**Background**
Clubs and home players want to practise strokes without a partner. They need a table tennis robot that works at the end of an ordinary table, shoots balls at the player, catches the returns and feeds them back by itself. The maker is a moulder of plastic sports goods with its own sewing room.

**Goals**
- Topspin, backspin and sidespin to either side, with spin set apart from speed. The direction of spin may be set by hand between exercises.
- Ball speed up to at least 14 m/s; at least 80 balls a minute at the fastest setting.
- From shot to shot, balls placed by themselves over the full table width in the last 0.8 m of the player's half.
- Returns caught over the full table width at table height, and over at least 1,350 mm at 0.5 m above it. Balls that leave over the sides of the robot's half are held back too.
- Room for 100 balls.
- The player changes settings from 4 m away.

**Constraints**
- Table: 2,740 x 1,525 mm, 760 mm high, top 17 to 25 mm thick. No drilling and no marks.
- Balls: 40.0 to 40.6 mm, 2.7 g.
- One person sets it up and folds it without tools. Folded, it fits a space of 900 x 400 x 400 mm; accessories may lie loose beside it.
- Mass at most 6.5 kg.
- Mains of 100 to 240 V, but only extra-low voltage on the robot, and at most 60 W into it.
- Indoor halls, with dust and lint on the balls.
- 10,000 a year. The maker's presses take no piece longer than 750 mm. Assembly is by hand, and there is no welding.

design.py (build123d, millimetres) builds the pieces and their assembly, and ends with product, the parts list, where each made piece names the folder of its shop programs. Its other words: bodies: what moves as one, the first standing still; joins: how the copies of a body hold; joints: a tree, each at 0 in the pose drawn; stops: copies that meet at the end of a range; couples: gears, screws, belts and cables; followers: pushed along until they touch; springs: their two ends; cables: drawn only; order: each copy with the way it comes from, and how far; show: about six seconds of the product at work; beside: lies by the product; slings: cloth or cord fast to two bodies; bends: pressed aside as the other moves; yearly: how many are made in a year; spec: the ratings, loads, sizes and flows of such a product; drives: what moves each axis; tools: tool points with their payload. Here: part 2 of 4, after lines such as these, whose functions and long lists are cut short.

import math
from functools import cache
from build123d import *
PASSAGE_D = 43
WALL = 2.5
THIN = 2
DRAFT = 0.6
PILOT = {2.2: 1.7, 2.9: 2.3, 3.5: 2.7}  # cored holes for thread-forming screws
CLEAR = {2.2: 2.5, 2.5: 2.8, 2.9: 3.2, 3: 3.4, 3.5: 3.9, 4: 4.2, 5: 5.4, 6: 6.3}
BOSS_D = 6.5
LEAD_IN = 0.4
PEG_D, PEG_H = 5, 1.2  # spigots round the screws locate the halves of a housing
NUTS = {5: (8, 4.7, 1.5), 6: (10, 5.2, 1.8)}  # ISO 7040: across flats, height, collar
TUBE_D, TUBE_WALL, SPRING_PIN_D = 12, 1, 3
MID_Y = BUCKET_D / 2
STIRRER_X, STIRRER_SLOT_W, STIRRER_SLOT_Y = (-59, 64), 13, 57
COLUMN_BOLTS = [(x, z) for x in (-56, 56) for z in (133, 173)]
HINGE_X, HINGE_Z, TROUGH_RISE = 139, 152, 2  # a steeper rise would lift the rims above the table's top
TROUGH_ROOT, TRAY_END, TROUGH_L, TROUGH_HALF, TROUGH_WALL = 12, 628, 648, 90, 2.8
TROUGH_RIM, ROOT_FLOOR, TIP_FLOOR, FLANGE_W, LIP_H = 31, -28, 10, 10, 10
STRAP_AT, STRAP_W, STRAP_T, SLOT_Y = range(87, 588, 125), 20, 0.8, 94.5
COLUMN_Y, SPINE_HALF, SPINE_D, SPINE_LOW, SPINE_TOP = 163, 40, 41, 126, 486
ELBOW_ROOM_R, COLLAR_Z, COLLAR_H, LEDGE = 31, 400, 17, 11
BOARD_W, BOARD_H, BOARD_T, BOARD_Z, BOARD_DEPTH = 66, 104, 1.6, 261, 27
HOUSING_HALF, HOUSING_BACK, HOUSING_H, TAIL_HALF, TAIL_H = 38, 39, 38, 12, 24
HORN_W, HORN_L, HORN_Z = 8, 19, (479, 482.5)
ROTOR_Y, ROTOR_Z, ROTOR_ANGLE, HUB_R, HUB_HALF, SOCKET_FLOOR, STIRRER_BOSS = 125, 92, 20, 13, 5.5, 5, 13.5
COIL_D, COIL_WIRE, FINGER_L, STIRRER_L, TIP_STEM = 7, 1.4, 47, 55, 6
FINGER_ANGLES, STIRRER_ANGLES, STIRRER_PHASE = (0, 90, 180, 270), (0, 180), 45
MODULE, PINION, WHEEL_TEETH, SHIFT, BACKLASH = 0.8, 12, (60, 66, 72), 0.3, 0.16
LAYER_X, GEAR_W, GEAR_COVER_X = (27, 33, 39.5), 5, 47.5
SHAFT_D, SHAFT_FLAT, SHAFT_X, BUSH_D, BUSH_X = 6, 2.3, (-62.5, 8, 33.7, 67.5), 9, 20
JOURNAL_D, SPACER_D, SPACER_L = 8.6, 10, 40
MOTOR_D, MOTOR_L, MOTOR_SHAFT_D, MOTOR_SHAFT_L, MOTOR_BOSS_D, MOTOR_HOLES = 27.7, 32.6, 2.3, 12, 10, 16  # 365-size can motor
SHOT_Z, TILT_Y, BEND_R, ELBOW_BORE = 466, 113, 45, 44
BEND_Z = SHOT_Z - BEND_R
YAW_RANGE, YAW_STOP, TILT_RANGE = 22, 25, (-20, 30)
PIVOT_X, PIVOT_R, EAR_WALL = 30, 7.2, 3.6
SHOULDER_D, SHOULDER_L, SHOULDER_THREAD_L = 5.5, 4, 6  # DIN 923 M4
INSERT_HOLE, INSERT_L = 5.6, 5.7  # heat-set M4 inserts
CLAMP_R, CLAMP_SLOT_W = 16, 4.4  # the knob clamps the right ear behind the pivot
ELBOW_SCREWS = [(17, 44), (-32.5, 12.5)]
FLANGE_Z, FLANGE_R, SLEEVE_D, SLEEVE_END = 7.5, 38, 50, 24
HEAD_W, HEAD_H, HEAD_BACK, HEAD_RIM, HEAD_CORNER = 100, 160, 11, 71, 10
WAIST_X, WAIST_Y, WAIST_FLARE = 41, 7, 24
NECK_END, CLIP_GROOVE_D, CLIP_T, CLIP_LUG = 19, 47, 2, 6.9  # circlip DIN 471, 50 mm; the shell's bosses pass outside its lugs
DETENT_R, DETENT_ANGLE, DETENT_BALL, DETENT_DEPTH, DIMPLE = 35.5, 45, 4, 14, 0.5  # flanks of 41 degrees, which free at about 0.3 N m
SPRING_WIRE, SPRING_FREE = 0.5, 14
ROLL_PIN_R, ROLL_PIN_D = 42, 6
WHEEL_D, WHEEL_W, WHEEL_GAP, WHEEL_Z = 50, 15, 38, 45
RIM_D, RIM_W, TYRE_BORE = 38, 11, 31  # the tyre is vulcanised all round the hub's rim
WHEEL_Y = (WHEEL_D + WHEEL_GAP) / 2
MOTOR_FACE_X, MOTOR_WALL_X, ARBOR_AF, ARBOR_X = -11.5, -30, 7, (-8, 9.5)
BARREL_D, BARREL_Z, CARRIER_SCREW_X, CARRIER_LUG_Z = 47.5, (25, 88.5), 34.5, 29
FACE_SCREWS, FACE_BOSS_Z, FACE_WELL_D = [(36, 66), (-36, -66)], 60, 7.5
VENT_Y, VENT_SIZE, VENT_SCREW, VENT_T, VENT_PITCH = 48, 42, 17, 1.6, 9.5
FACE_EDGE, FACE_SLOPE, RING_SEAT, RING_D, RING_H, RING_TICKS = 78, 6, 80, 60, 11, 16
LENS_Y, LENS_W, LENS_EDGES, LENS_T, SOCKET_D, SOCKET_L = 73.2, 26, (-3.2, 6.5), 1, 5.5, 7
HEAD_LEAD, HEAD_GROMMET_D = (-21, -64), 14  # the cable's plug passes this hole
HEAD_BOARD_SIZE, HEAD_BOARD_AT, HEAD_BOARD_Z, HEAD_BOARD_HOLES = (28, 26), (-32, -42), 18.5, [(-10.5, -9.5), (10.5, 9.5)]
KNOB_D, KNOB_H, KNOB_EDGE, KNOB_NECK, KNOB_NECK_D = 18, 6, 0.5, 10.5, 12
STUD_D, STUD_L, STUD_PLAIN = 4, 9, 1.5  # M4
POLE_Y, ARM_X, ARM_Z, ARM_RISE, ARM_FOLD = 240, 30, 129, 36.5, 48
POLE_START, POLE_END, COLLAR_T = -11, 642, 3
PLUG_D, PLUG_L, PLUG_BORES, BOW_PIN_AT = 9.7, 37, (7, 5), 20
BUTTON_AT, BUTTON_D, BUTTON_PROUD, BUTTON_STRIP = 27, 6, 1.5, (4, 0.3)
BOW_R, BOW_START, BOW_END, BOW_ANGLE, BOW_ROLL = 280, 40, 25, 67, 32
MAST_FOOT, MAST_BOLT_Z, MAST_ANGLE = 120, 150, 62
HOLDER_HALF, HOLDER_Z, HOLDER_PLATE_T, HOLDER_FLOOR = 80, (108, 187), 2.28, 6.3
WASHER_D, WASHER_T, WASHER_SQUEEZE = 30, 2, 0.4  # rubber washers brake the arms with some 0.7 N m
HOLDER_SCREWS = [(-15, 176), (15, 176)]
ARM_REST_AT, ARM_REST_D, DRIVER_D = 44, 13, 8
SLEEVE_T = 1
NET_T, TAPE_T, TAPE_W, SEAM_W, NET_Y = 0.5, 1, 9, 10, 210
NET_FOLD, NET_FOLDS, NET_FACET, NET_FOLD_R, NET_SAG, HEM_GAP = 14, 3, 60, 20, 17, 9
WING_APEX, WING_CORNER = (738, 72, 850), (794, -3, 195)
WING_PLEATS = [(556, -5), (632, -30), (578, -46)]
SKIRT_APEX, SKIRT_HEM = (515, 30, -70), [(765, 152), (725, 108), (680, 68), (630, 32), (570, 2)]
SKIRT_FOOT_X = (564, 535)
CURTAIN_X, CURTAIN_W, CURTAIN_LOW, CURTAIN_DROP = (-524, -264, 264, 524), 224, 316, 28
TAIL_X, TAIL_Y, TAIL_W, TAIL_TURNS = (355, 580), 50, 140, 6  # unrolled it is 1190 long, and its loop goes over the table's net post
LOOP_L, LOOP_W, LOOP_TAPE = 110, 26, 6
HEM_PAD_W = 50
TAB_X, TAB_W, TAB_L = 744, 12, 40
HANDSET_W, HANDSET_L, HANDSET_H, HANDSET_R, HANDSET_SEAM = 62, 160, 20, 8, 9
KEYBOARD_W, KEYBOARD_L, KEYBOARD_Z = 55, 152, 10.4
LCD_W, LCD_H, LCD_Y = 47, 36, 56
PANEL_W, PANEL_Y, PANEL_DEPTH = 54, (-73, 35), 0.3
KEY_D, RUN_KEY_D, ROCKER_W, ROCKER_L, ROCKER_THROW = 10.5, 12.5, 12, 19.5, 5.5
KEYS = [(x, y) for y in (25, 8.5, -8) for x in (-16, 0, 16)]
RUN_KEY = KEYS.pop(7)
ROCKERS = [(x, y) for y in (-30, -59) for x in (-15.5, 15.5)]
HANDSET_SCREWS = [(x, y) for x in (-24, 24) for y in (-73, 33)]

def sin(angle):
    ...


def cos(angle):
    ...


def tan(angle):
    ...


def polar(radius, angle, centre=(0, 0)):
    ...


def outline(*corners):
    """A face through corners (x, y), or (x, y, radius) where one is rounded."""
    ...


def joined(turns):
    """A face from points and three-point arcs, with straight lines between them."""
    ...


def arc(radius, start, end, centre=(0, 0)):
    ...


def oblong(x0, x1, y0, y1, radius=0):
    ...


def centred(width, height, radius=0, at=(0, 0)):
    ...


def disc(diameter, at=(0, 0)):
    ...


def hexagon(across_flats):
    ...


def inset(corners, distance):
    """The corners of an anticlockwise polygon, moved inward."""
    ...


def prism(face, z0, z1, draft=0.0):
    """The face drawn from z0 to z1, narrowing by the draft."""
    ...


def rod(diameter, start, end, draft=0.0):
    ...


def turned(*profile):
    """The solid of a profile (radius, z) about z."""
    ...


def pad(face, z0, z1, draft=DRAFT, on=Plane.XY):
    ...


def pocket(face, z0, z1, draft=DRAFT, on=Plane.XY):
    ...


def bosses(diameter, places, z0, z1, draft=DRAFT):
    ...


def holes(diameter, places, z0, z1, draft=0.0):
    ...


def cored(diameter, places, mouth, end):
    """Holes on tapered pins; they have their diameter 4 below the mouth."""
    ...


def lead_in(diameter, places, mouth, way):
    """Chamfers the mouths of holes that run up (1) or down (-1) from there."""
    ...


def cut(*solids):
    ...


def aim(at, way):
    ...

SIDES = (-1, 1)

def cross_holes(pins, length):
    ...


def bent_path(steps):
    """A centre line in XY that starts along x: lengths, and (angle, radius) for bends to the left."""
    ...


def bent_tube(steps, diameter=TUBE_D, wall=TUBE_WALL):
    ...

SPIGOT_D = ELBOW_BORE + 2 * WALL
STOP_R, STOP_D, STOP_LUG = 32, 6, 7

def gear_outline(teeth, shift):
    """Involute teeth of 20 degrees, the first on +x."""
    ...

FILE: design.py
def d_bore(play):
    """The section of the feed shaft at its flats."""
    radius, flat = SHAFT_D / 2 + play, SHAFT_FLAT + play
    edge = math.degrees(math.acos(flat / radius))
    return joined([arc(radius, edge, 360 - edge)])


def seat_on_shaft(mouth, end, flat_at=0, taper=0.0):
    """The bore has its play at the far end, and a lead-in at the mouth."""
    play = 0.06 + abs(end - mouth) * tan(taper)
    for more, depth, draft in ((0, end - mouth, taper), (LEAD_IN, math.copysign(LEAD_IN + 0.1, end - mouth), 45)):
        pocket(Rot(0, 0, flat_at) * d_bore(play + more), mouth, mouth + depth, draft)


def gear_wheel(teeth, *hubs):
    """A toothed rim on a thin web."""
    with BuildPart() as wheel:
        extrude(gear_outline(teeth, -SHIFT), GEAR_W)
        for face, floor, hub_d in zip((0, GEAR_W), (1.5, GEAR_W - 1.5), hubs):
            cut(rod(MODULE * teeth - 7, (0, 0, face), (0, 0, floor), 5) - rod(hub_d, (0, 0, floor), (0, 0, face), 5))
    return wheel.part


def transfer_gear(stage):
    top = LAYER_X[stage + 1] - LAYER_X[stage] + GEAR_W + 1
    with BuildPart() as gear:
        add(gear_wheel(WHEEL_TEETH[stage], 7.2, 12.6))
        pad(gear_outline(PINION, SHIFT), GEAR_W, top + 0.4 * stage, 0)
        holes(3.2, [(0, 0)], 0, top + 1)
    return gear.part


@cache
def make_first_gear():
    return transfer_gear(0)


@cache
def make_second_gear():
    return transfer_gear(1)


@cache
def make_main_gear():
    """Its hub lies between the bush and the gear cover, and so locates the shaft; the hub's end runs in the cover."""
    low, high, end = (x - LAYER_X[2] for x in (SHAFT_X[2], GEAR_COVER_X - 0.3, STIRRER_X[1] - STIRRER_BOSS))
    with BuildPart() as gear:
        add(gear_wheel(WHEEL_TEETH[2], 11.2, 12.2))
        bosses(10.6, [(0, 0)], 0, low)
        bosses(11.6, [(0, 0)], GEAR_W, high)
        bosses(JOURNAL_D, [(0, 0)], high, end)
        seat_on_shaft(low, end, taper=0.5)
    return gear.part


PINION_W, PINION_FLOOR = 8, 1


@cache
def make_motor_pinion():
    with BuildPart() as pinion:
        extrude(gear_outline(PINION, SHIFT), PINION_W)
        holes(MOTOR_SHAFT_D - 0.08, [(0, 0)], 0, PINION_W - PINION_FLOOR)
        lead_in(MOTOR_SHAFT_D - 0.08, [(0, 0)], 0, 1)
    return pinion.part


SHAFT_TAP_DEPTH, SHAFT_DRILL_DEPTH = 8, 11


@cache
def make_feed_shaft():
    start, shoulder, gear, end = SHAFT_X
    r = SHAFT_D / 2
    with BuildPart() as shaft:
        add(turned((0, start), (r - 0.3, start), (r, start + 0.3), (r, end - 0.3), (r - 0.3, end), (0, end)))
        for face, stop, way in ((start, shoulder, 1), (end, gear, -1)):
            pocket(oblong(SHAFT_FLAT, r + 1, -r, r), face, stop, 0)
            holes(3, [(0, 0)], face, face + way * SHAFT_TAP_DEPTH)
            holes(2.5, [(0, 0)], face, face + way * SHAFT_DRILL_DEPTH)
    return shaft.part


def spoke(angle, radius=0):
    """A frame on a finger or a stirrer, with z outward."""
    return Rot(0, 0, angle) * aim((radius, 0, 0), (1, 0, 0))


def coil_socket(angle, past=0):
    r = COIL_D / 2 - 0.04
    return spoke(angle) * turned((0, SOCKET_FLOOR), (r, SOCKET_FLOOR), (r, HUB_R - LEAD_IN), (r + LEAD_IN, HUB_R), (r + LEAD_IN, HUB_R + 1 + past), (0, HUB_R + 1 + past))


def spokes(angles):
    """Sockets into which the springs are twisted."""
    add([spoke(angle) * rod(2 * HUB_HALF - 0.4, (0, 0, 0), (0, 0, HUB_R)) for angle in angles])
    cut(*(coil_socket(angle) for angle in angles))


@cache
def make_pickup_hub():
    with BuildPart() as hub:
        for end in (-HUB_HALF, SHAFT_X[1]):
            bosses(SPACER_D, [(0, 0)], 0, end)
            bosses(2 * HUB_R, [(0, 0)], 0, math.copysign(1, end), 0)
        spokes(FINGER_ANGLES)
        seat_on_shaft(SHAFT_X[1], -HUB_HALF)
    return hub.part


STIRRER_FLOOR, STIRRER_CAP = 3.7, 6


@cache
def make_stirrer_hub():
    with BuildPart() as hub:
        for end in (-STIRRER_BOSS, STIRRER_CAP):
            bosses(SPACER_D + 0.2, [(0, 0)], 0, end, 1)
        spokes(STIRRER_ANGLES)
        seat_on_shaft(-STIRRER_BOSS, STIRRER_FLOOR, STIRRER_PHASE, DRAFT)
        holes(CLEAR[3], [(0, 0)], STIRRER_FLOOR, STIRRER_CAP)
    return hub.part


@cache
def make_finger_tip():
    """It is pressed into the end of a spring, so that no wire touches a ball."""
    r, stem = COIL_D / 2, COIL_D / 2 - COIL_WIRE + 0.04
    with BuildPart() as tip:
        revolve(Plane.XZ * joined([[(0, -TIP_STEM)], [(stem - LEAD_IN, -TIP_STEM)], [(stem, LEAD_IN - TIP_STEM)], [(stem, 0)], [(r, 0)], arc(r, 0, 90, (0, 1))]), Axis.Z)
    return tip.part


# ---- Elbow, about the start of its bend: x to the rear, y up, z to the right
PIVOT_AT = (TILT_Y - COLUMN_Y, BEND_R)
SPIGOT_FOOT, ELBOW_FLANGE = COLLAR_Z + 1 - BEND_Z, COLLAR_Z + COLLAR_H - BEND_Z


def elbow_pipe(diameter, past=0):
    with BuildPart() as pipe:
        with BuildLine() as path:
            Line((0, SPIGOT_FOOT - past), (0, 0))
            CenterArc((-BEND_R, 0), BEND_R, 0, 90)
            Line((-BEND_R, BEND_R), (PIVOT_AT[0] - 12, BEND_R))
        with BuildSketch(Plane((0, SPIGOT_FOOT - past, 0), x_dir=(0, 0, -1), z_dir=(0, 1, 0))):
            Circle(diameter / 2)
        sweep(path=path.line)
    return pipe.part


def horn_pocket():
    return prism(oblong(-HORN_W / 2 - 0.15, HORN_L + 0.15, HORN_Z[0] - BEND_Z - 0.3, BEND_R + 25), 0, HORN_W / 2 + 0.1, 1)


def elbow_half(boss_h, *clamp):
    top, low = HORN_Z[1] - BEND_Z - 0.5, HORN_Z[0] - BEND_Z - 0.3 - WALL
    above = lambda y: prism(oblong(-80, 80, y, 80), 0, PIVOT_X, DRAFT)
    with BuildPart() as half:
        add(elbow_pipe(SPIGOT_D, 1) & above(SPIGOT_FOOT))
        flange = turned((0, ELBOW_FLANGE - 1), (SPIGOT_D / 2 + 4, ELBOW_FLANGE - 1), (SPIGOT_D / 2 + 4, ELBOW_FLANGE + WALL), (0, ELBOW_FLANGE + WALL + 1))
        add(Rot(-90, 0, 0) * Rot(0, 0, 90) * flange & above(ELBOW_FLANGE))
        # Mouth: the yoke's flange meets its two slopes at the ends of the tilt
        nose, (down, up) = FLANGE_Z - 0.2, TILT_RANGE
        upper, lower = polar(40, 90 - up, polar(nose, 180 - up)), polar(40, 270 - down, polar(nose, 180 - down))
        mouth = joined([[upper], [(-40, upper[1])], [(-40, lower[1])], [lower], arc(nose, 180 - down, 180 - up)])
        pocket(Pos(*PIVOT_AT) * mouth, SPIGOT_D / 2 + 1, -1, 0.55)
        seats = [(PIVOT_AT, 2 * PIVOT_R, PIVOT_X), *clamp]
        for at, diameter, height in seats:
            bosses(diameter, [at], ELBOW_BORE / 2 - 2, height)
        # Fins with the screw bosses, the fork for the servo's horn, and the lug that meets the stops
        pad(outline((-4, low + 1), (10, 30), (SPIGOT_D / 2 - 3, 16), (HORN_L + WALL, low + 1)), 0, WALL)
        pad(outline((-SPIGOT_D / 2 + 1, 2), (-36, 21), (-38, 13), (-32, 6)), 0, WALL)
        pad(oblong(-HORN_W / 2 - WALL, HORN_L + WALL + 0.3, low, top), 0, HORN_W / 2 + WALL, 1)
        pad(oblong(-STOP_R - 2, -SPIGOT_D / 2 - 1, ELBOW_FLANGE + 0.3, ELBOW_FLANGE + WALL - 0.2), 0, STOP_LUG)
        bosses(PEG_D + 3, ELBOW_SCREWS, 0, boss_h)
        cut(elbow_pipe(ELBOW_BORE, 1), horn_pocket())
        for at, _, height in seats:
            holes(INSERT_HOLE, [at], height, height - INSERT_L - 1, DRAFT)
    return half.part


ELBOW_BOSS = (4, 7)
CLAMP_X = PIVOT_X + 0.18  # the ear leans away by its draft


@cache
def make_right_elbow():
    with BuildPart() as half:
        add(elbow_half(ELBOW_BOSS[1], ((PIVOT_AT[0] + CLAMP_R, PIVOT_AT[1]), KNOB_NECK_D, CLAMP_X)))
        bosses(PEG_D, ELBOW_SCREWS, 0, -PEG_H, 5)
        cored(PILOT[2.9], ELBOW_SCREWS, -PEG_H, ELBOW_BOSS[1])
    return half.part


@cache
def make_left_elbow():
    with BuildPart() as half:
        add(elbow_half(ELBOW_BOSS[0]))
        holes(PEG_D + 0.1, ELBOW_SCREWS, 0, PEG_H + 0.2, 5)
        cored(CLEAR[2.9], ELBOW_SCREWS, 0, ELBOW_BOSS[0])
        mirror(about=Plane.XY, mode=Mode.REPLACE)
    return half.part


# ---- Head, about the tilt pivot: x across, y up, z along the shot
EAR_X0 = PIVOT_X + 0.1
KNOB_X = EAR_X0 + EAR_WALL - 0.11
SLOT_ANGLES = [270 + angle + side * 2 for angle, side in zip(TILT_RANGE, SIDES)]
SLOT_ENDS = [polar(CLAMP_R, angle) for angle in SLOT_ANGLES]
FLANGE_FRONT = HEAD_BACK - 0.2
DETENT_AT = polar(DETENT_R, DETENT_ANGLE)
DETENT_BALL_Z = FLANGE_FRONT - DIMPLE + DETENT_BALL / 2
SPRING_L = HEAD_BACK + DETENT_DEPTH - DETENT_BALL_Z - DETENT_BALL / 2


def clip_groove():
    return turned((CLIP_GROOVE_D / 2, NECK_END + 0.1), (SLEEVE_D / 2 + 1, NECK_END + 0.1), (SLEEVE_D / 2 + 1, NECK_END + CLIP_T + 0.25), (CLIP_GROOVE_D / 2, NECK_END + CLIP_T + 0.25))


def yoke_cross_holes():
    return {way: [(SHOULDER_D + 0.25, (side * (EAR_X0 - 1), 0, 0))] for way, side in (("-X", -1), ("+X", 1))}


def clamp_slot(length):
    """The arc in the right ear through which the knob's stud passes."""
    (low, high), half = SLOT_ANGLES, CLAMP_SLOT_W / 2
    slot = joined([arc(CLAMP_R + half, low, high), arc(half, high, high + 180, SLOT_ENDS[1]), arc(CLAMP_R - half, high, low), arc(half, low + 180, low + 360, SLOT_ENDS[0])])
    return Plane.YZ * prism(slot, EAR_X0 - 1, EAR_X0 + length)


def ear_outline(side):
    (low, high), land = SLOT_ANGLES, KNOB_NECK_D / 2 + 0.5
    quadrant = [arc(land, 184, low, SLOT_ENDS[0]), arc(CLAMP_R + land, low, high), arc(land, high, 357, SLOT_ENDS[1])]
    return joined([[(15 + side, FLANGE_Z)], [(-14, FLANGE_Z)], *(quadrant if side > 0 else [arc(10, 205, 335)])])


@cache
def make_tilt_yoke():
    with BuildPart() as yoke:
        bosses(2 * FLANGE_R, [(0, 0)], FLANGE_Z, FLANGE_FRONT)
        pad(oblong(-ROLL_PIN_R - 2.5, ROLL_PIN_R + 2.5, -ROLL_PIN_D / 2 - 7, -ROLL_PIN_D / 2), FLANGE_Z, FLANGE_FRONT)  # roll stops
        add(turned((0, FLANGE_FRONT), (SLEEVE_D / 2, FLANGE_FRONT), (SLEEVE_D / 2 - 0.12, SLEEVE_END - 0.8), (SLEEVE_D / 2 - 0.9, SLEEVE_END), (0, SLEEVE_END)))
        cut(clip_groove())
        for side in SIDES:
            ear = Plane.YZ * prism(ear_outline(side), 0, side * FLANGE_R)
            add(ear & prism(oblong(side * (EAR_X0 - 0.07), side * (EAR_X0 + EAR_WALL + 0.04), -20, 20), FLANGE_Z, -24, 0.5))
        cut(turned((0, FLANGE_Z), (PASSAGE_D / 2 + 1, FLANGE_Z), (PASSAGE_D / 2 + 0.2, FLANGE_Z + 2), (PASSAGE_D / 2, SLEEVE_END), (0, SLEEVE_END)))
        cross_holes(yoke_cross_holes(), 6)
        cut(clamp_slot(6))
        with PolarLocations(DETENT_R, 360 // DETENT_ANGLE), Locations((0, 0, DETENT_BALL_Z)):
            Sphere(DETENT_BALL / 2, mode=Mode.SUBTRACT)
    return yoke.part


@cache
def make_tilt_knob():
    r, stud, neck, top = KNOB_D / 2, STUD_D / 2, KNOB_NECK_D / 2, KNOB_NECK + KNOB_H
    with BuildPart() as knob:
        add(turned((0, -STUD_L), (stud - 0.4, -STUD_L), (stud, -STUD_L + 0.4), (stud, 0), (neck, 0), (neck, KNOB_NECK), (r, KNOB_NECK), (r, top), (0, top)))
        chamfer(knob.edges().filter_by(GeomType.CIRCLE).group_by(SortBy.RADIUS)[-1], KNOB_EDGE)
    return knob.part


def head_corners(inward=0):
    w, h = HEAD_W / 2, HEAD_H / 2
    right = [(w - HEAD_CORNER, -h), (w, HEAD_CORNER - h), (w, -WAIST_FLARE), (WAIST_X, -WAIST_Y), (WAIST_X, WAIST_Y), (w, WAIST_FLARE), (w, h - HEAD_CORNER), (w - HEAD_CORNER, h)]
    return inset(right + [(-x, -y) for x, y in right], inward)


def shell_form(inward):
    with BuildPart() as form:
        pad(outline(*head_corners(inward)), HEAD_RIM, HEAD_BACK + inward, 1)
        chamfer(form.faces().sort_by(Axis.Z)[0].edges(), 3 - 0.6 * inward)
    return form.part


HALF_TURNS = (Rot(0, 0, 0), Rot(0, 0, 180))  # the upper wheel's things, then the lower one's
VENT_FRAME = Plane((-HEAD_W / 2 + (HEAD_RIM - WHEEL_Z) * tan(1), VENT_Y, WHEEL_Z), x_dir=(-sin(1), 0, cos(1)), z_dir=(-cos(1), 0, -sin(1))).location
VENT_SCREWS = [(x * VENT_SCREW, y * VENT_SCREW) for x in SIDES for y in SIDES]
VENT_WINDOW = (32, 26)


def vent_openings(length):
    """The upper motor's window and the four holes for its cover's screws."""
    wall = -HEAD_W / 2 + THIN + 3.5
    window = Plane.YZ * prism(centred(*VENT_WINDOW[::-1], 2, (VENT_Y, WHEEL_Z)), wall - 2, wall - length)
    return [window, *(rod(PILOT[2.2], (wall, VENT_Y + y, WHEEL_Z + z), (wall - length, VENT_Y + y, WHEEL_Z + z)) for z, y in VENT_SCREWS)]


def face_wells():
    """The face's two screws are reached from behind through these."""
    return [rod(FACE_WELL_D, (*at, HEAD_BACK), (*at, FACE_BOSS_Z - THIN), 0.5) for at in FACE_SCREWS]


@cache
def make_head_shell():
    carrier = [(side * CARRIER_SCREW_X, 0) for side in SIDES]
    board = [(HEAD_BOARD_AT[0] + x, HEAD_BOARD_AT[1] + y) for x, y in HEAD_BOARD_HOLES]
    floor = HEAD_BACK + 1
    with BuildPart() as shell:
        add(shell_form(0))
        cut(shell_form(THIN))
        bosses(SLEEVE_D + 5, [(0, 0)], floor, NECK_END)
        bosses(BOSS_D, carrier, floor, CARRIER_LUG_Z)
        bosses(5, board, floor, HEAD_BOARD_Z)
        bosses(DETENT_BALL + 4, [DETENT_AT], floor, HEAD_BACK + DETENT_DEPTH + THIN)
        bosses(ROLL_PIN_D, [(0, ROLL_PIN_R)], floor, FLANGE_Z + 0.5, 0)
        bosses(FACE_WELL_D + 3.4, FACE_SCREWS, floor, FACE_BOSS_Z, 0.55)
        cut(*face_wells())
        holes(CLEAR[2.9], FACE_SCREWS, FACE_BOSS_Z - THIN, FACE_BOSS_Z)
        for turn in HALF_TURNS:
            add(turn * prism(oblong(CARRIER_SCREW_X, WAIST_X - 1.8, -0.8, 0.8), floor, CARRIER_LUG_Z - 1, DRAFT))
            # Ribs that take the vent cover's screws
            for side in SIDES:
                y = VENT_Y + side * VENT_SCREW
                add(turn * (prism(oblong(-HEAD_W / 2, -HEAD_W / 2 + 5.2, y - 2.6, y + 2.6), floor, WHEEL_Z + VENT_SCREW + 3, 0.55) & shell_form(1)))
            cut(*(turn * opening for opening in vent_openings(8)))
        holes(SLEEVE_D + 0.4, [(0, 0)], HEAD_BACK, NECK_END, DRAFT)
        cored(PILOT[2.9], carrier, CARRIER_LUG_Z, HEAD_BACK + THIN)
        cored(PILOT[2.2], board, HEAD_BOARD_Z, HEAD_BACK + THIN)
        holes(DETENT_BALL + 0.5, [DETENT_AT], HEAD_BACK, HEAD_BACK + DETENT_DEPTH, 0.5)
        holes(HEAD_GROMMET_D, [HEAD_LEAD], HEAD_BACK, HEAD_BACK + THIN)
    return shell.part


@cache
def make_vent_cover():
    with BuildPart() as cover:
        pad(centred(VENT_SIZE, VENT_SIZE, 2), 0, VENT_T, 10)
        add(prism(centred(VENT_WINDOW[0] - 0.6, VENT_WINDOW[1] - 0.6, 2), 0, -1.4, 2) - prism(centred(VENT_WINDOW[0] - 3, VENT_WINDOW[1] - 3, 1), -1.4, 0, 2))
        cut(*(prism(centred(22, 2.6, 1, (0, k * VENT_PITCH)), 0, VENT_T) for k in (-1, 0, 1)))
        holes(CLEAR[2.2], VENT_SCREWS, 0, VENT_T)
    return cover.part


FACE_APEX = FACE_EDGE + HEAD_H / 2 * tan(FACE_SLOPE)


def facets(inward):
    """The face's pyramid: its creases run from the muzzle to the head's corners and to the flares of its waist."""
    x, y = HEAD_W / 2, HEAD_H / 2 - HEAD_CORNER
    corner, flare = FACE_APEX - y * tan(FACE_SLOPE), HEAD_RIM + 1
    right = [(x, -y, corner), (x, -WAIST_FLARE, flare), (x, WAIST_FLARE, flare), (x, y, corner)]
    apex = Vector(0, 0, FACE_APEX)
    rim = [apex + (Vector(at) - apex) * 1.3 for at in right + [(-a, -b, z) for a, b, z in right]]
    foot = [Vector(at.X, at.Y, WHEEL_Z) for at in rim]
    sides = [foot[::-1], *([apex, rim[k - 1], rim[k]] for k in range(8)), *([rim[k], rim[k - 1], foot[k - 1], foot[k]] for k in range(8))]
    return Pos(0, 0, -inward) * Solid(Shell([Face(Wire.make_polygon(side)) for side in sides])).fix()


LENS_FRAME = Pos(0, LENS_Y, FACE_APEX - LENS_Y * tan(FACE_SLOPE)) * Rot(-FACE_SLOPE, 0, 0)


def lens_outline(play):
    w, low, high = LENS_W / 2 + play, LENS_EDGES[0] - play, LENS_EDGES[1] + 4 * play
    return outline((-w + 3.5, low), (w - 3.5, low), (w, high), (-w, high))


def face_room():
    with BuildPart() as room:
        add(prism(outline(*head_corners(3.6)), HEAD_RIM - 3, FACE_APEX, 1) & facets(THIN))
        holes(RING_D + 4.6, [(0, 0)], FACE_APEX, RING_SEAT - THIN, 2)
        bosses(RING_D - 3.4, [(0, 0)], HEAD_RIM, RING_SEAT - THIN, 2)
    return room.part


@cache
def make_face():
    with BuildPart() as face:
        add(prism(outline(*head_corners()), HEAD_RIM, FACE_APEX, 1) & facets(0))
        pad(outline(*head_corners(THIN + 0.2)), HEAD_RIM, HEAD_RIM - 3, 2)  # lip inside the shell
        bosses(RING_D + 0.6, [(0, 0)], HEAD_RIM, RING_SEAT, 2)
        cut(face_room())
        holes(RING_D + 0.8, [(0, 0)], FACE_APEX + 1, RING_SEAT, 2)
        holes(BARREL_D + 0.4, [(0, 0)], RING_SEAT - THIN, RING_SEAT)
        bosses(1.2, [polar(BARREL_D / 2 + 0.57, angle) for angle in range(45, 360, 90)], RING_SEAT - THIN, RING_SEAT, 0)  # crush ribs steady the barrel
        add([rod(BOSS_D, (*at, FACE_APEX), (*at, FACE_BOSS_Z), DRAFT) & facets(1) for at in FACE_SCREWS])
        cored(PILOT[2.9], FACE_SCREWS, FACE_BOSS_Z, FACE_EDGE - 0.5)
        # Beds for the lenses, open to the edge
        bed = (Pos(0, LENS_Y) * prism(lens_outline(0.2), HEAD_RIM, FACE_APEX)) & (LENS_FRAME * prism(centred(40, 30), -LENS_T, 5, 0))
        cut(*(turn * bed for turn in HALF_TURNS))
        holes(SOCKET_D + 0.5, [(0, side * (LENS_Y - 0.2)) for side in SIDES], HEAD_RIM, FACE_APEX)
    return face.part


@cache
def make_lens():
    with BuildPart() as lens:
        pad(lens_outline(0), -LENS_T, 0, 2)
        bosses(SOCKET_D, [(0, 0)], -LENS_T, -SOCKET_L)
        holes(3.16, [(0, 0)], -SOCKET_L, -2, DRAFT)
    return lens.part


def ring_bore():
    return rod(BARREL_D + 0.5, (0, 0, 0), (0, 0, BARREL_Z[1] - RING_SEAT + 0.3), DRAFT)


def ring_groove():
    return turned((BARREL_D / 2 + 1.9, 0), (RING_D / 2 - 1.8, 0), (RING_D / 2 - 2.1, RING_H - 2.3), (BARREL_D / 2 + 2.1, RING_H - 2.3))


@cache
def make_spin_ring():
    r = RING_D / 2
    with BuildPart() as ring:
        add(turned((PASSAGE_D / 2 + 0.2, 0), (r, 0), (r - 0.2, RING_H - 1), (r - 1.2, RING_H), (PASSAGE_D / 2 + 0.8, RING_H), (PASSAGE_D / 2 + 0.2, RING_H - 0.6)))
        cut(ring_bore(), ring_groove())
        with PolarLocations(r - 4.4, RING_TICKS), Locations((0, 0, RING_H)):
            Box(3.6, 1.2, 0.8, mode=Mode.SUBTRACT)
    return ring.part


def barrel_bore(past=0):
    return rod(PASSAGE_D + 0.7 + 2 * past * tan(0.5), (0, 0, BARREL_Z[1] + past), (0, 0, BARREL_Z[0]), 0.5)


WHEEL_MOTOR_SCREWS = [(WHEEL_Y, WHEEL_Z + side * MOTOR_HOLES / 2) for side in SIDES]
SCALLOP_D = WHEEL_D + 6


def scallop():
    """Room for the upper wheel."""
    return rod(SCALLOP_D + 0.8, (FLANGE_R, WHEEL_Y, WHEEL_Z), (MOTOR_FACE_X + WALL, WHEEL_Y, WHEEL_Z), DRAFT)


def motor_seat(radius, foot):
    return joined([[(foot, WHEEL_Z - radius)], arc(radius, -90, 90, (WHEEL_Y, WHEEL_Z)), [(foot, WHEEL_Z + radius)]])


@cache
def make_wheel_carrier():
    r, can, (back, front) = BARREL_D / 2, MOTOR_D / 2 + 0.5, BARREL_Z
    with BuildPart() as carrier:
        # Barrel; the face and its ring centre its mouth
        add(turned((0, back), (r, back), (r, front - 1.6), (r - 0.5, front), (0, front)))
        for turn in HALF_TURNS:
            cut(turn * scallop())
            # Motor plate, braced by a wall that runs round the can and across the barrel; it rings only above 12000 rpm
            walls = prism(motor_seat(can + 2.7, -10), MOTOR_FACE_X + WALL, MOTOR_WALL_X, DRAFT) - prism(motor_seat(can, -12), MOTOR_WALL_X, MOTOR_FACE_X, DRAFT)
            add(turn * (Plane.YZ * walls))
            lug = prism(joined([[(r - 3, 8)], [(r - 3, -8)], arc(3.4, -70, 70, (CARRIER_SCREW_X, 0))]), back, front)
            add(turn * (lug & Plane.YZ * prism(oblong(-20, 20, CARRIER_LUG_Z - 0.12, CARRIER_LUG_Z + 3.12), r - 3, r + 20, 0.55)))
            cut(turn * rod(CLEAR[2.9], (CARRIER_SCREW_X, 0, CARRIER_LUG_Z - 1), (CARRIER_SCREW_X, 0, CARRIER_LUG_Z + 4)))
            for d, at in ((MOTOR_BOSS_D + 0.2, (WHEEL_Y, WHEEL_Z)), *((CLEAR[2.5], at) for at in WHEEL_MOTOR_SCREWS)):
                cut(turn * rod(d, (MOTOR_FACE_X, *at), (MOTOR_FACE_X + WALL, *at)))
        cut(barrel_bore())
    return carrier.part


def rim_section():
    """The hub's web and its rim, from the bore of the tyre outward and back."""
    r, half = RIM_D / 2, RIM_W / 2
    side = [(TYRE_BORE / 2, 1), (r - 2, 1), (r - 1.8, half), (r - 0.1, half)]
    return [*((x, -z) for x, z in side), (r, 0), *side[::-1]]


@cache
def make_wheel_hub():
    end = ARBOR_X[1]
    with BuildPart() as hub:
        add(turned((0, -5), (5.7, -5), (5.9, -1), *rim_section()[1:-1], (5.9, 1), (5.6, end + THIN), (0, end + THIN)))
        pocket(hexagon(ARBOR_AF + 0.25), -5, end, 0.5)  # the hexagon drives the wheel, and its taper centres it
        holes(CLEAR[3], [(0, 0)], end, end + THIN)
    return hub.part


@cache
def make_tyre():
    half, bore, groove = WHEEL_W / 2, TYRE_BORE / 2 + 0.2, WHEEL_GAP / 2
    edge = math.degrees(math.asin((half - 1) / groove))
    tread = arc(groove, 180 + edge, 180 - edge, (WHEEL_Y, 0))
    with BuildPart() as tyre:
        section = joined([[(bore, -half)], [(tread[0][0] - 0.3, -half)], tread, [(tread[0][0] - 0.3, half)], [(bore, half)], *([at] for at in rim_section()[::-1])])
        revolve(Plane.XZ * section, Axis.Z)
    return tyre.part


ARBOR_BORE, ARBOR_TAP_DEPTH, ARBOR_DRILL_DEPTH = 2.25, 6.5, 8.5


@cache
def make_wheel_arbor():
    start, end = ARBOR_X
    corner = ARBOR_AF / 2 / cos(30)
    with BuildPart() as arbor:
        pad(hexagon(ARBOR_AF), start, end, 0)
        add(turned((0, start), (ARBOR_AF / 2, start), (corner + 0.1, start + 0.64), (corner + 0.1, end - 0.64), (ARBOR_AF / 2, end), (0, end)), mode=Mode.INTERSECT)
        holes(ARBOR_BORE, [(0, 0)], start, end)
        holes(2.5, [(0, 0)], end, end - ARBOR_DRILL_DEPTH)
        holes(3, [(0, 0)], end, end - ARBOR_TAP_DEPTH)
    return arbor.part


@cache
def make_detent_spring():
    with BuildPart() as spring:
        Cylinder(DETENT_BALL / 2, SPRING_L, align=(Align.CENTER, Align.CENTER, Align.MIN))
        Hole(DETENT_BALL / 2 - SPRING_WIRE)
    return spring.part


# ---- Pole bracket: x across, y the height above the floor, z forward from the poles' plane
HOLDER_FOOT = POLE_Y - COLUMN_Y - SPINE_D
PLATE_FACE = -TUBE_D / 2 - 0.03
WASHER_SEAT = TUBE_D / 2 - WASHER_SQUEEZE + WASHER_T
NUT_SEAT = WASHER_SEAT + 3


def beside_arm(side, rise, along, above):
    """A place by an arm that stands at that angle."""
    x, z = polar(above, rise + 90, polar(along, rise, (ARM_X, ARM_Z)))
    return side * x, z


ARM_PIVOTS = [(side * ARM_X, ARM_Z) for side in SIDES]
ARM_RESTS = [beside_arm(side, ARM_RISE, ARM_REST_AT, 0.04 - (TUBE_D + ARM_REST_D) / 2) for side in SIDES]
POLE_BOLTS = [*ARM_PIVOTS, (0, MAST_BOLT_Z), *ARM_RESTS]
PLATE_OUTLINE = [(-44, HOLDER_Z[0] + 6, 6), (44, HOLDER_Z[0] + 6, 6), (HOLDER_HALF, 138, 6), (HOLDER_HALF, HOLDER_Z[1], 8), (-HOLDER_HALF, HOLDER_Z[1], 8), (-HOLDER_HALF, 138, 6)]


def washer_seats():
    return [rod(WASHER_D + 0.6, (*at, HOLDER_FLOOR), (*at, WASHER_SEAT), 2) for at in ARM_PIVOTS]


def holder_cups():
    return [rod(12, (*at, HOLDER_FLOOR), (*at, HOLDER_FOOT - WALL), 1) for at in COLUMN_BOLTS]


@cache
def make_pole_bracket():
    floor, deep = HOLDER_FLOOR + 3, HOLDER_FOOT - 8
    low, high = HOLDER_Z
    r = TUBE_D / 2
    plan = [(-50, low), (50, low), (HOLDER_HALF, low + 20), (HOLDER_HALF, high), (-HOLDER_HALF, high), (-HOLDER_HALF, low + 20)]
    with BuildPart() as bracket:
        pad(outline(*((*at, 8) for at in plan)), HOLDER_FLOOR, floor, 0)
        # Rim, four hollow feet, and pockets that grip the nuts
        add(prism(oblong(-HOLDER_HALF, HOLDER_HALF, low, high, 8), floor, deep, 1) - prism(oblong(-HOLDER_HALF + WALL, HOLDER_HALF - WALL, low - 20, high - WALL, 5.5), deep, floor, 1) - prism(oblong(-90, 90, low - 5, low + 26), deep, floor, 1))
        bosses(17, COLUMN_BOLTS, floor, HOLDER_FOOT, 1)
        bosses(WASHER_D + 4, ARM_PIVOTS, floor, NUT_SEAT, 10)
        bosses(12.6, POLE_BOLTS, floor, NUT_SEAT + 3, 1)
        for at in POLE_BOLTS:
            pocket(Pos(*at) * Rot(0, 0, 30) * hexagon(NUTS[5][0] - 0.08), NUT_SEAT, NUT_SEAT + 3, 0)
        # Channel for the mast, and for each arm a stop when open and a stop when folded
        for side in SIDES:
            pad(oblong(side * (r + 0.2), side * (r + 2.7), MAST_FOOT - 2, high - 1), HOLDER_FLOOR, PLATE_FACE)
            pad(outline(*(beside_arm(side, ARM_RISE + ARM_FOLD, *at) for at in ((22, r - 0.05), (55, r - 0.05), (55, r + WALL), (22, r + WALL)))), HOLDER_FLOOR, PLATE_FACE)
            pad(oblong(side * (r + 2), side * (ARM_X - 3), HOLDER_SCREWS[0][1] - 1.1, HOLDER_SCREWS[0][1] + 1.1), HOLDER_FLOOR, 1 + PLATE_FACE)
        bosses(ARM_REST_D, ARM_RESTS, HOLDER_FLOOR, PLATE_FACE, 0.5)
        holes(ARM_REST_D - 2 * WALL, ARM_RESTS, PLATE_FACE, HOLDER_FLOOR, 0.5)
        pad(oblong(-r - 2.7, r + 2.7, MAST_FOOT - WALL, MAST_FOOT), HOLDER_FLOOR, PLATE_FACE)
        bosses(8, HOLDER_SCREWS, HOLDER_FLOOR, PLATE_FACE)
        cut(*holder_cups(), *washer_seats())
        holes(CLEAR[5], COLUMN_BOLTS, HOLDER_FOOT - WALL, HOLDER_FOOT)
        holes(CLEAR[5], POLE_BOLTS, HOLDER_FLOOR, NUT_SEAT)
        cored(PILOT[3.5], HOLDER_SCREWS, PLATE_FACE, floor)
    return bracket.part


@cache
def make_pole_plate():
    with BuildPart() as plate:
        extrude(outline(*PLATE_OUTLINE), HOLDER_PLATE_T)
        holes(CLEAR[5], POLE_BOLTS, 0, HOLDER_PLATE_T)
        holes(CLEAR[3.5], HOLDER_SCREWS, 0, HOLDER_PLATE_T)
        holes(DRIVER_D, COLUMN_BOLTS, 0, HOLDER_PLATE_T)
    return plate.part


# ---- Mast and arms, each along x from its foot
POLE_HOLE = 5.2
BUTTON_HOLE = BUTTON_D + 0.2
BOW_STEPS = (BOW_START, (BOW_ANGLE, BOW_R), BOW_END)


def arm_frame(side):
    """x along the arm from its pivot, y toward the table."""
    way = Vector(side * cos(ARM_RISE), 0, sin(ARM_RISE))
    return Plane((side * ARM_X, POLE_Y, ARM_Z), x_dir=way, z_dir=way.cross(Vector(0, -1, 0))).location


def bow_frame(side):
    return arm_frame(side) * Pos(POLE_END + COLLAR_T, 0, 0) * Rot(-side * BOW_ROLL, 0, 0)

def tip_reach(frame, steps):
    """How near the end of a sleeved tube comes to the table, measured square to the net's top."""
    path = bent_path(steps)
    end, way = (frame * Pos(path @ 1 + (path % 1) * SLEEVE_T)).position, (frame * Pos(path % 1)).position - frame.position
    return end.dot(NET_NORMAL) - (TUBE_D / 2 + SLEEVE_T) * math.sqrt(1 - way.dot(NET_NORMAL) ** 2)


NET_SLOPE = NET_FOLD * NET_FOLDS
NET_NORMAL, NET_UP = Vector(0, cos(NET_SLOPE), sin(NET_SLOPE)), Vector(0, -sin(NET_SLOPE), cos(NET_SLOPE))
NET_PLANE = tip_reach(bow_frame(1), BOW_STEPS) - NET_T / 2
MAST_FRAME = Plane((0, POLE_Y, MAST_FOOT), x_dir=(0, 0, 1), z_dir=(1, 0, 0)).location
MAST_TOP_STEPS = (5, (MAST_ANGLE, BOW_R), BOW_END)
MAST_STRAIGHT = round((NET_PLANE + NET_T / 2 - tip_reach(MAST_FRAME, (1, *MAST_TOP_STEPS[1:]))) / NET_NORMAL.Z + 1, 1)
MAST_STEPS = (MAST_STRAIGHT, *MAST_TOP_STEPS[1:])


@cache
def make_mast():
    with BuildPart() as mast:
        add(bent_tube(MAST_STEPS))
        cut(rod(POLE_HOLE, (MAST_BOLT_Z - MAST_FOOT, -TUBE_D, 0), (MAST_BOLT_Z - MAST_FOOT, TUBE_D, 0)))
    return mast.part


def pole_holes(side):
    """Diameter, place, direction and depth of the pivot's hole, and of the button's, which sets the bow's twist."""
    return [(POLE_HOLE, 0, Vector(0, 1, 0), TUBE_D + 3), (BUTTON_HOLE, POLE_END - BUTTON_AT, Vector(0, cos(BOW_ROLL), -side * sin(BOW_ROLL)), TUBE_D / 2)]


def arm_pole(side):
    with BuildPart() as pole:
        with BuildSketch(Plane.YZ.offset(POLE_START)):
            Circle(TUBE_D / 2)
            Circle(TUBE_D / 2 - TUBE_WALL, mode=Mode.SUBTRACT)
        extrude(amount=POLE_END - POLE_START)
        cut(*(rod(d, Vector(x, 0, 0) - way * TUBE_D, Vector(x, 0, 0) + way * (depth - TUBE_D / 2)) for d, x, way, depth in pole_holes(side)))
    return pole.part


@cache
def make_left_pole():
    return arm_pole(-1)


@cache
def make_right_pole():
    return arm_pole(1)


@cache
def make_arm_bow():
    with BuildPart() as bow:
        add(bent_tube(BOW_STEPS))
        cut(rod(SPRING_PIN_D, (BOW_PIN_AT, -TUBE_D, 0), (BOW_PIN_AT, TUBE_D, 0)))
    return bow.part


def connector_bore(side, past=0):
    """The wider bore of the pole's plug holds the button's spring."""
    end = COLLAR_T / 2 + PLUG_L + past
    return rod(PLUG_BORES[side > 0] + 2 * past * tan(0.5), (0, 0, side * end), (0, 0, side * COLLAR_T / 2), 0.5)


@cache
def make_pole_connector():
    """One plug is pinned in the bow; the other slides into the pole, where a steel button locks it against pull and twist."""
    r, end = PLUG_D / 2, COLLAR_T / 2 + PLUG_L
    half = [(TUBE_D / 2 + 0.5, COLLAR_T / 2), (r, COLLAR_T / 2, 0.3), (r, end - 1.5), (r - 0.5, end), (0, end)]
    pin, button = COLLAR_T / 2 + BOW_PIN_AT, -COLLAR_T / 2 - BUTTON_AT
    with BuildPart() as connector:
        add(turned(*((x, -z, *more) for x, z, *more in half[::-1]), *half))
        cut(*(connector_bore(side) for side in SIDES))
        cut(rod(SPRING_PIN_D + 0.15, (-r - 1, 0, pin), (r + 1, 0, pin)), rod(BUTTON_HOLE, (-r - 1, 0, button), (0, 0, button)))
    return connector.part


# ---- Cloth: cut flat, and drawn in the folds in which it hangs
def fold_plan(rows, thickness, radius):
    """From rows (the first edge, each fold's two ends, the last edge): the flat facets with their normals, and the folds between them."""
    rows = [[Vector(point) for point in row] for row in rows]
    middle = lambda row: sum(row, Vector()) / len(row)
    starts, ends, folds = [rows[0]], [], []
    for before, (a, b), after in zip(rows, rows[1:-1], rows[2:]):
        axis = (b - a).normalized()
        way_in, way_out = ((v - axis * v.dot(axis)).normalized() for v in (a - middle(before), middle(after) - a))
        angle = math.degrees(math.atan2(axis.cross(way_in).dot(way_out), way_in.dot(way_out)))
        back = (radius + thickness / 2) * tan(abs(angle) / 2)
        ends.append([a - way_in * back, b - way_in * back])
        starts.append([a + way_out * back, b + way_out * back])
        folds.append({"in": ends[-1], "out": starts[-1], "axis": axis, "way_in": way_in, "way_out": way_out, "angle": angle})
    normals = [folds[0]["axis"].cross(folds[0]["way_in"]), *(fold["axis"].cross(fold["way_out"]) for fold in folds)]
    return [(start + end[::-1], normal) for start, end, normal in zip(starts, [*ends, rows[-1]], normals)], folds


def slab(corners, normal, thickness):
    return Solid.extrude(Face(Wire.make_polygon([Vector(c) - normal * (thickness / 2) for c in corners])), normal * thickness)


def folded(rows, thickness=NET_T, radius=NET_T):
    flats, folds = fold_plan(rows, thickness, radius)
    solids = [slab(corners, normal, thickness) for corners, normal in flats]
    for fold, (_, normal) in zip(folds, flats):
        (a, b), half, turn = fold["in"], normal * (thickness / 2), math.copysign(1, fold["angle"])
        section = Face(Wire.make_polygon([a - half, b - half, b + half, a + half]))
        solids.append(Solid.revolve(section, abs(fold["angle"]), Axis(a + normal * turn * (radius + thickness / 2), fold["axis"] * turn)))
    return solids[0].fuse(*solids[1:], glue=True, tol=1e-4)


def mirrored(rows):
    return [[(-point[0], point[1], point[2]) for point in map(tuple, row)] for row in rows]


def wing_x(z):
    """The side of the net leans in toward the top."""
    return WING_CORNER[0] + (WING_APEX[0] - WING_CORNER[0]) * (z - WING_CORNER[2]) / (WING_APEX[2] - WING_CORNER[2])


def hem_z(x):
    return HINGE_Z + TROUGH_RIM + HEM_GAP + max(abs(x) - HINGE_X, 0) * tan(TROUGH_RISE)


def net_corners():
    """The folds of the back net in side view, as points on the centre plane."""
    steps = [Vector(0, -sin(NET_FOLD * k), cos(NET_FOLD * k)) * NET_FACET for k in range(1, NET_FOLDS)]
    first = Vector(0, NET_Y, 0)
    first += Vector(0, 0, (NET_PLANE - sum(steps, first).dot(NET_NORMAL)) / NET_NORMAL.Z)
    return [sum(steps[:k], first) for k in range(NET_FOLDS)]


ARM_TIP = (bow_frame(1) * Pos(bent_path(BOW_STEPS) @ 1)).position
MAST_TIP = (MAST_FRAME * Pos(bent_path(MAST_STEPS) @ 1)).position
TOP_FRAME = Plane(net_corners()[-1], x_dir=(1, 0, 0), z_dir=-NET_NORMAL)  # the net's sloping top; z is toward the table
TOP_RISE = [TOP_FRAME.to_local_coords(tip).Y + 6 for tip in (MAST_TIP, ARM_TIP)]
NET_SIDE = NET_T / 2 + 0.05


def top_edge():
    """The net's upper edge on its sloping top: it sags between the three tips."""
    side = wing_x(TOP_FRAME.from_local_coords((0, TOP_RISE[1], 0)).Z) - NET_SIDE
    right = [(side * k / 8, TOP_RISE[0] + (TOP_RISE[1] - TOP_RISE[0]) * k / 8 - NET_SAG * k * (8 - k) / 16) for k in range(9)]
    return [(-x, y) for x, y in right[:0:-1]] + right


def hem_edge():
    side = wing_x(hem_z(WING_CORNER[0])) - NET_SIDE
    return [(x, hem_z(x)) for x in (-side, -HINGE_X, HINGE_X, side)]


def back_net_rows():
    folds = [[(side * (wing_x(at.Z + 2.5) - NET_SIDE), at.Y, at.Z) for side in SIDES] for at in net_corners()]
    return [[(x, NET_Y, z) for x, z in hem_edge()], *folds, [TOP_FRAME.from_local_coords(at) for at in top_edge()]]


NET_WINDOW = [(x, NET_Y, SPINE_TOP + z) for x, z in ((-TAIL_HALF - 2, -2), (TAIL_HALF + 2, -2), (TAIL_HALF + 2, TAIL_H + 2), (-TAIL_HALF - 2, TAIL_H + 2))]


@cache
def make_back_net():
    with BuildPart() as net:
        add(folded(back_net_rows(), NET_T, NET_FOLD_R))
        cut(slab(NET_WINDOW, Vector(0, 1, 0), 4))  # the top housing's tail passes here
    return net.part


def tape_outline(edge, width, trim=3):
    """A tape along an edge that runs in x."""
    edge = [(edge[0][0] + trim, edge[0][1]), *edge[1:-1], (edge[-1][0] - trim, edge[-1][1])]
    return edge + [(x, y + width) for x, y in edge[::-1]]


def flat_cloth(corners, thickness=TAPE_T):
    with BuildPart() as cloth:
        extrude(outline(*corners), thickness)
    return cloth.part


TOP_BINDING, HEM_BINDING = tape_outline(top_edge(), -TAPE_W), tape_outline(hem_edge(), TAPE_W)


@cache
def make_top_binding():
    return flat_cloth(TOP_BINDING)


@cache
def make_hem_binding():
    return flat_cloth(HEM_BINDING)


CURTAIN_SEAM = TOP_FRAME.from_local_coords((0, min(TOP_RISE) - CURTAIN_DROP, NET_T))
CURTAIN_ROWS = [[at + Vector(side * CURTAIN_W / 2, 0, 0) for side in SIDES] for at in (Vector(), NET_UP * -10, Vector(0, -10 * NET_UP.Y, CURTAIN_LOW - CURTAIN_SEAM.Z))]


@cache
def make_curtain():
    with BuildPart() as curtain:
        add(folded(CURTAIN_ROWS))
    return curtain.part


def gusset_outline():
    """Between the mast's sleeve and the net, in side view."""
    centre, radius = (POLE_Y - BOW_R, MAST_FOOT + MAST_STRAIGHT), BOW_R - TUBE_D / 2 - SLEEVE_T
    sleeve = [polar(radius, angle, centre) for angle in range(1, MAST_ANGLE + 1, 2)]
    behind = [at + Vector(0, cos(NET_FOLD * (k + 0.5)), sin(NET_FOLD * (k + 0.5))) * (NET_T / 2) for k, at in enumerate(net_corners())]
    top = Vector(0, *sleeve[-1])
    top -= NET_NORMAL * (top.dot(NET_NORMAL) - NET_PLANE - NET_T / 2)
    return [*sleeve, *((at.Y, at.Z) for at in (top, *behind[::-1])), (NET_Y + NET_T / 2, sleeve[0][1])]


@cache
def make_gusset():
    return flat_cloth(gusset_outline(), NET_T)


def toward(point, apex, z):
    point, apex = Vector(point), Vector(apex)
    return point + (apex - point) * ((z - point.Z) / (apex.Z - point.Z))


WING_FEET = [Vector(WING_CORNER), *(Vector(x, y, WING_CORNER[2]) for x, y in WING_PLEATS)]
WING_TOP = ARM_TIP.Z


def wing_rows():
    """The right wing: its gable is sewn along the back net, and its front hangs in pleats over the trough's rim."""
    seam = [Vector(0, NET_Y, WING_CORNER[2]), *net_corners(), TOP_FRAME.from_local_coords((0, TOP_RISE[1] - 4, 0))]
    gable = [(at.Y - 1.5, at.Z) if k < 2 else (at.Y + 1, at.Z + 1) for k, at in enumerate(seam)]
    return [[Vector(wing_x(z), y, z) for y, z in gable], *([foot, toward(foot, WING_APEX, WING_TOP)] for foot in WING_FEET)]


def seam_rows(fold, way_in, way_out):
    """A seam allowance: the edge of its panel, its fold, and its own edge."""
    along = (fold[1] - fold[0]).normalized()
    back, on = ((way - along * way.dot(along)).normalized() for way in (way_in, way_out))
    return [[at + step for at in fold] for step in (back * -3, Vector(), on * SEAM_W)]


def wing_seam():
    return seam_rows([Vector(wing_x(z), NET_Y - NET_T, z) for z in (hem_z(WING_CORNER[0]) + 2 * TAPE_W, net_corners()[0].Z - SEAM_W)], Vector(0, 1, 0), Vector(-1, 0, 0))


WING_NORMAL = (WING_FEET[1] - WING_FEET[0]).cross(Vector(WING_APEX) - WING_FEET[0]).normalized()
SKIRT_FEET = [foot - Vector(0, NET_T / abs(WING_NORMAL.Y), 0) for foot in WING_FEET]
SKIRT_NORMAL = (SKIRT_FEET[1] - SKIRT_FEET[0]).cross(Vector(SKIRT_APEX) - SKIRT_FEET[0]).normalized()


def on_skirt(x, z):
    at = Vector(x, 0, z)
    return at - Vector(0, (at - SKIRT_FEET[0]).dot(SKIRT_NORMAL) / SKIRT_NORMAL.Y, 0)


def skirt_rows():
    """The right skirt, which hangs from the wing and is gathered toward the floor."""
    low = [toward(foot, SKIRT_APEX, SKIRT_HEM[-1][1]) for foot in SKIRT_FEET]
    top = [foot + (Vector(SKIRT_APEX) - foot).normalized() * 0.8 for foot in SKIRT_FEET]
    return [[top[0], *(on_skirt(*at) for at in SKIRT_HEM)], *([a, b] for a, b in zip(top[1:], low[1:]))]


def skirt_seams():
    """The allowances that are sewn to the wing and to the tail."""
    along, down = (SKIRT_FEET[1] - SKIRT_FEET[0]).normalized(), Vector(SKIRT_APEX) - SKIRT_FEET[0]
    return [seam_rows([SKIRT_FEET[0] + along * 8, SKIRT_FEET[1] - along * 8], -down, Vector(WING_APEX) - WING_FEET[0]),
            seam_rows([on_skirt(x, 1.5 * NET_T) for x in SKIRT_FOOT_X], down, Vector(0, 1, 0))]


def facet_frame(rows, index, side):
    """The outer face of one of a cloth's facets, with z toward the table."""
    corners, normal = fold_plan(rows if side > 0 else mirrored(rows), NET_T, NET_T)[0][index]
    normal = normal * -math.copysign(1, normal.Y)
    origin, along = corners[0], (corners[1] - corners[0]).normalized()
    return Plane(origin + normal * (NET_T / 2), x_dir=along, z_dir=along.cross(normal).cross(along))


def skirt_binding():
    """A tape along the skirt's hem, in the frame of its first facet."""
    frame, hem = facet_frame(skirt_rows(), 0, 1), skirt_rows()[0]
    return tape_outline([tuple(frame.to_local_coords(at))[:2] for at in (*hem[:-1], (hem[-2] + hem[-1] * 2) / 3)], -TAPE_W, 0)[:-1]


WING_BINDING = [(0, 0), (0, -6), (580, -6), (580, 0)]


@cache
def make_skirt_binding():
    return flat_cloth(skirt_binding())


@cache
def make_wing_binding():
    return flat_cloth(WING_BINDING)


TAB_OUTLINE = [(x * TAB_W / 2, y * TAB_L / 2) for x, y in ((-1, -1), (1, -1), (1, 1), (-1, 1))]


@cache
def make_wing_tab():
    """A hook-and-loop tab under the trough's tip, which closes on itself round the gathered skirt for packing."""
    return flat_cloth(TAB_OUTLINE)


def tab_place(side):
    at = on_skirt(TAB_X, WING_CORNER[2] - 3 - TAB_L / 2)
    normal = SKIRT_NORMAL * -math.copysign(1, SKIRT_NORMAL.Y)
    at, normal = (Vector(side * v.X, v.Y, v.Z) for v in (at, normal))
    return Plane(at + normal * (NET_T / 2), x_dir=Vector(0, 0, 1).cross(normal), z_dir=normal).location


def binding_place(rows, index, side, turned_over):
    frame = facet_frame(rows, index, side).location
    return frame * Pos(0, 0, TAPE_T) * Rot(180, 0, 0) if turned_over else frame


TAIL_SECTION, TAIL_CORE_Z = [(38, 0), (22, 62), (-24, 54), (-38, 0)], 22  # the folds of the roll's outer turn
TAIL_SHRINK, TAIL_CREEP = 0.075, 6  # from one turn to the next


def tail_rows():
    """The right side net, rolled up on the floor; its root lies under the foot of the skirt."""
    inner, outer = TAIL_X
    rows = [[(x, TAIL_Y + TAIL_SECTION[-1][0], NET_T / 2) for x in (inner, outer)]]
    for k in range(TAIL_TURNS * len(TAIL_SECTION) + 1):
        turns, (y, z) = k / len(TAIL_SECTION), TAIL_SECTION[k % len(TAIL_SECTION)]
        share, start = 1 - TAIL_SHRINK * turns, inner + TAIL_CREEP * turns
        ends = (start, start + TAIL_W) if k else (inner, SKIRT_FOOT_X[1] - 3)
        rows.append([(x, TAIL_Y + y * share, NET_T / 2 + TAIL_CORE_Z + (z - TAIL_CORE_Z) * share) for x in ends])
    return rows


@cache
def make_post_loop():
    with BuildPart() as loop:
        with BuildSketch():
            SlotOverall(LOOP_L, LOOP_W)
            SlotOverall(LOOP_L - 2 * LOOP_TAPE, LOOP_W - 2 * LOOP_TAPE, mode=Mode.SUBTRACT)
        extrude(amount=TAPE_T)
    return loop.part


def loop_place(side):
    """On the last facet of a tail."""
    corners, normal = fold_plan(tail_rows(), NET_T, NET_T)[0][-1]
    normal *= math.copysign(1, normal.Z)
    at = sum(corners, Vector()) / len(corners) + normal * (NET_T / 2)
    return Plane((side * at.X, at.Y, at.Z), x_dir=(1, 0, 0), z_dir=normal).location


def cloth_piece(*parts, thickness=NET_T):
    """A panel, and the seam allowances on its first facet."""
    with BuildPart() as cloth:
        for rows in parts:
            add(folded(rows, thickness, thickness))
    return cloth.part


@cache
def make_right_wing():
    return cloth_piece(wing_rows(), wing_seam())


@cache
def make_left_wing():
    return cloth_piece(mirrored(wing_rows()), mirrored(wing_seam()))


@cache
def make_right_skirt():
    return cloth_piece(skirt_rows(), *skirt_seams())


@cache
def make_left_skirt():
    return cloth_piece(*map(mirrored, (skirt_rows(), *skirt_seams())))


@cache
def make_right_tail():
    return cloth_piece(tail_rows())


@cache
def make_left_tail():
    return cloth_piece(mirrored(tail_rows()))


def strap_rows():
    """One end is sewn to the net's hem; the other goes round the trough's lip, up through its slot, and closes on the first."""
    slot, lip = MID_Y + SLOT_Y, MID_Y + TROUGH_HALF + FLANGE_W + STRAP_T / 2 + 0.6
    sewn, under = NET_Y - NET_T / 2 - TAPE_T - STRAP_T / 2, -LIP_H - STRAP_T / 2
    free = sewn - STRAP_T - 0.1
    line = [(sewn, 26), (sewn, 5), (lip, -1), (lip, under), (slot, under), (slot, 3), (free, 9), (free, 26)]
    return [[(side * STRAP_W / 2, y - NET_Y, z) for side in SIDES] for y, z in line]


@cache
def make_strap():
    return cloth_piece(strap_rows(), thickness=STRAP_T)


HEM_PAD_T = NET_Y - NET_T / 2 - TAPE_T - (COLUMN_Y + SPINE_D + THIN)


@cache
def make_hem_pad():
    # Hook-and-loop tape holds the middle of the hem to the column; its two halves are drawn as one
    return flat_cloth([(-HEM_PAD_W / 2, 0), (HEM_PAD_W / 2, 0), (HEM_PAD_W / 2, TAPE_W), (-HEM_PAD_W / 2, TAPE_W)], HEM_PAD_T)


# ---- Handset, face up
KEY_Z = KEYBOARD_Z + BOARD_T
KEY_SKIRT = HANDSET_H - THIN - KEY_Z
HANDSET_LEAD_D, SWITCH_H, SEAM_LIP = 5, 1.5, 1.2


def handset_form(inward, end):
    with BuildPart() as form:
        pad(centred(HANDSET_W - 2 * inward, HANDSET_L - 2 * inward, HANDSET_R - inward), HANDSET_SEAM, end + math.copysign(inward, HANDSET_SEAM - end), 2)
        fillet(form.faces().sort_by(Axis.Z)[-1 if end else 0].edges(), 3 - inward)
    return form.part


def seam_lip(inward, height):
    """The inner half of the back's wall stands in a rebate of the front."""
    return prism(centred(HANDSET_W - 2 * inward, HANDSET_L - 2 * inward, HANDSET_R - inward), HANDSET_SEAM, HANDSET_SEAM + height, 5)


def handset_lead():
    return rod(HANDSET_LEAD_D, (0, -HANDSET_L / 2 - 1, HANDSET_SEAM - 2.5), (0, -HANDSET_L / 2 + 4, HANDSET_SEAM - 2.5)) + prism(centred(HANDSET_LEAD_D, 5, 0, (0, -HANDSET_L / 2 + 1.5)), HANDSET_SEAM - 2.5, HANDSET_SEAM + SEAM_LIP)


@cache
def make_handset_front():
    with BuildPart() as front:
        add(handset_form(0, HANDSET_H))
        cut(handset_form(THIN, HANDSET_H), seam_lip(0.9, SEAM_LIP + 0.2))
        bosses(5, HANDSET_SCREWS, HANDSET_H - 1, KEY_Z)
        cored(PILOT[2.2], HANDSET_SCREWS, KEY_Z, HANDSET_H - 1.3)
        pocket(centred(LCD_W + 3.4, LCD_H + 3.4, 3, (0, LCD_Y)), HANDSET_H, HANDSET_H - 0.6)
        pocket(oblong(-PANEL_W / 2, PANEL_W / 2, *PANEL_Y, 3), HANDSET_H, HANDSET_H - PANEL_DEPTH)
        openings = [centred(LCD_W, LCD_H, 2, (0, LCD_Y)), disc(RUN_KEY_D + 0.6, RUN_KEY), *(disc(KEY_D + 0.6, at) for at in KEYS), *(centred(ROCKER_W + 0.6, ROCKER_L + 0.6, 3.3, at) for at in ROCKERS)]
        cut(*(prism(face, HANDSET_H - THIN, HANDSET_H) for face in openings))
    return front.part
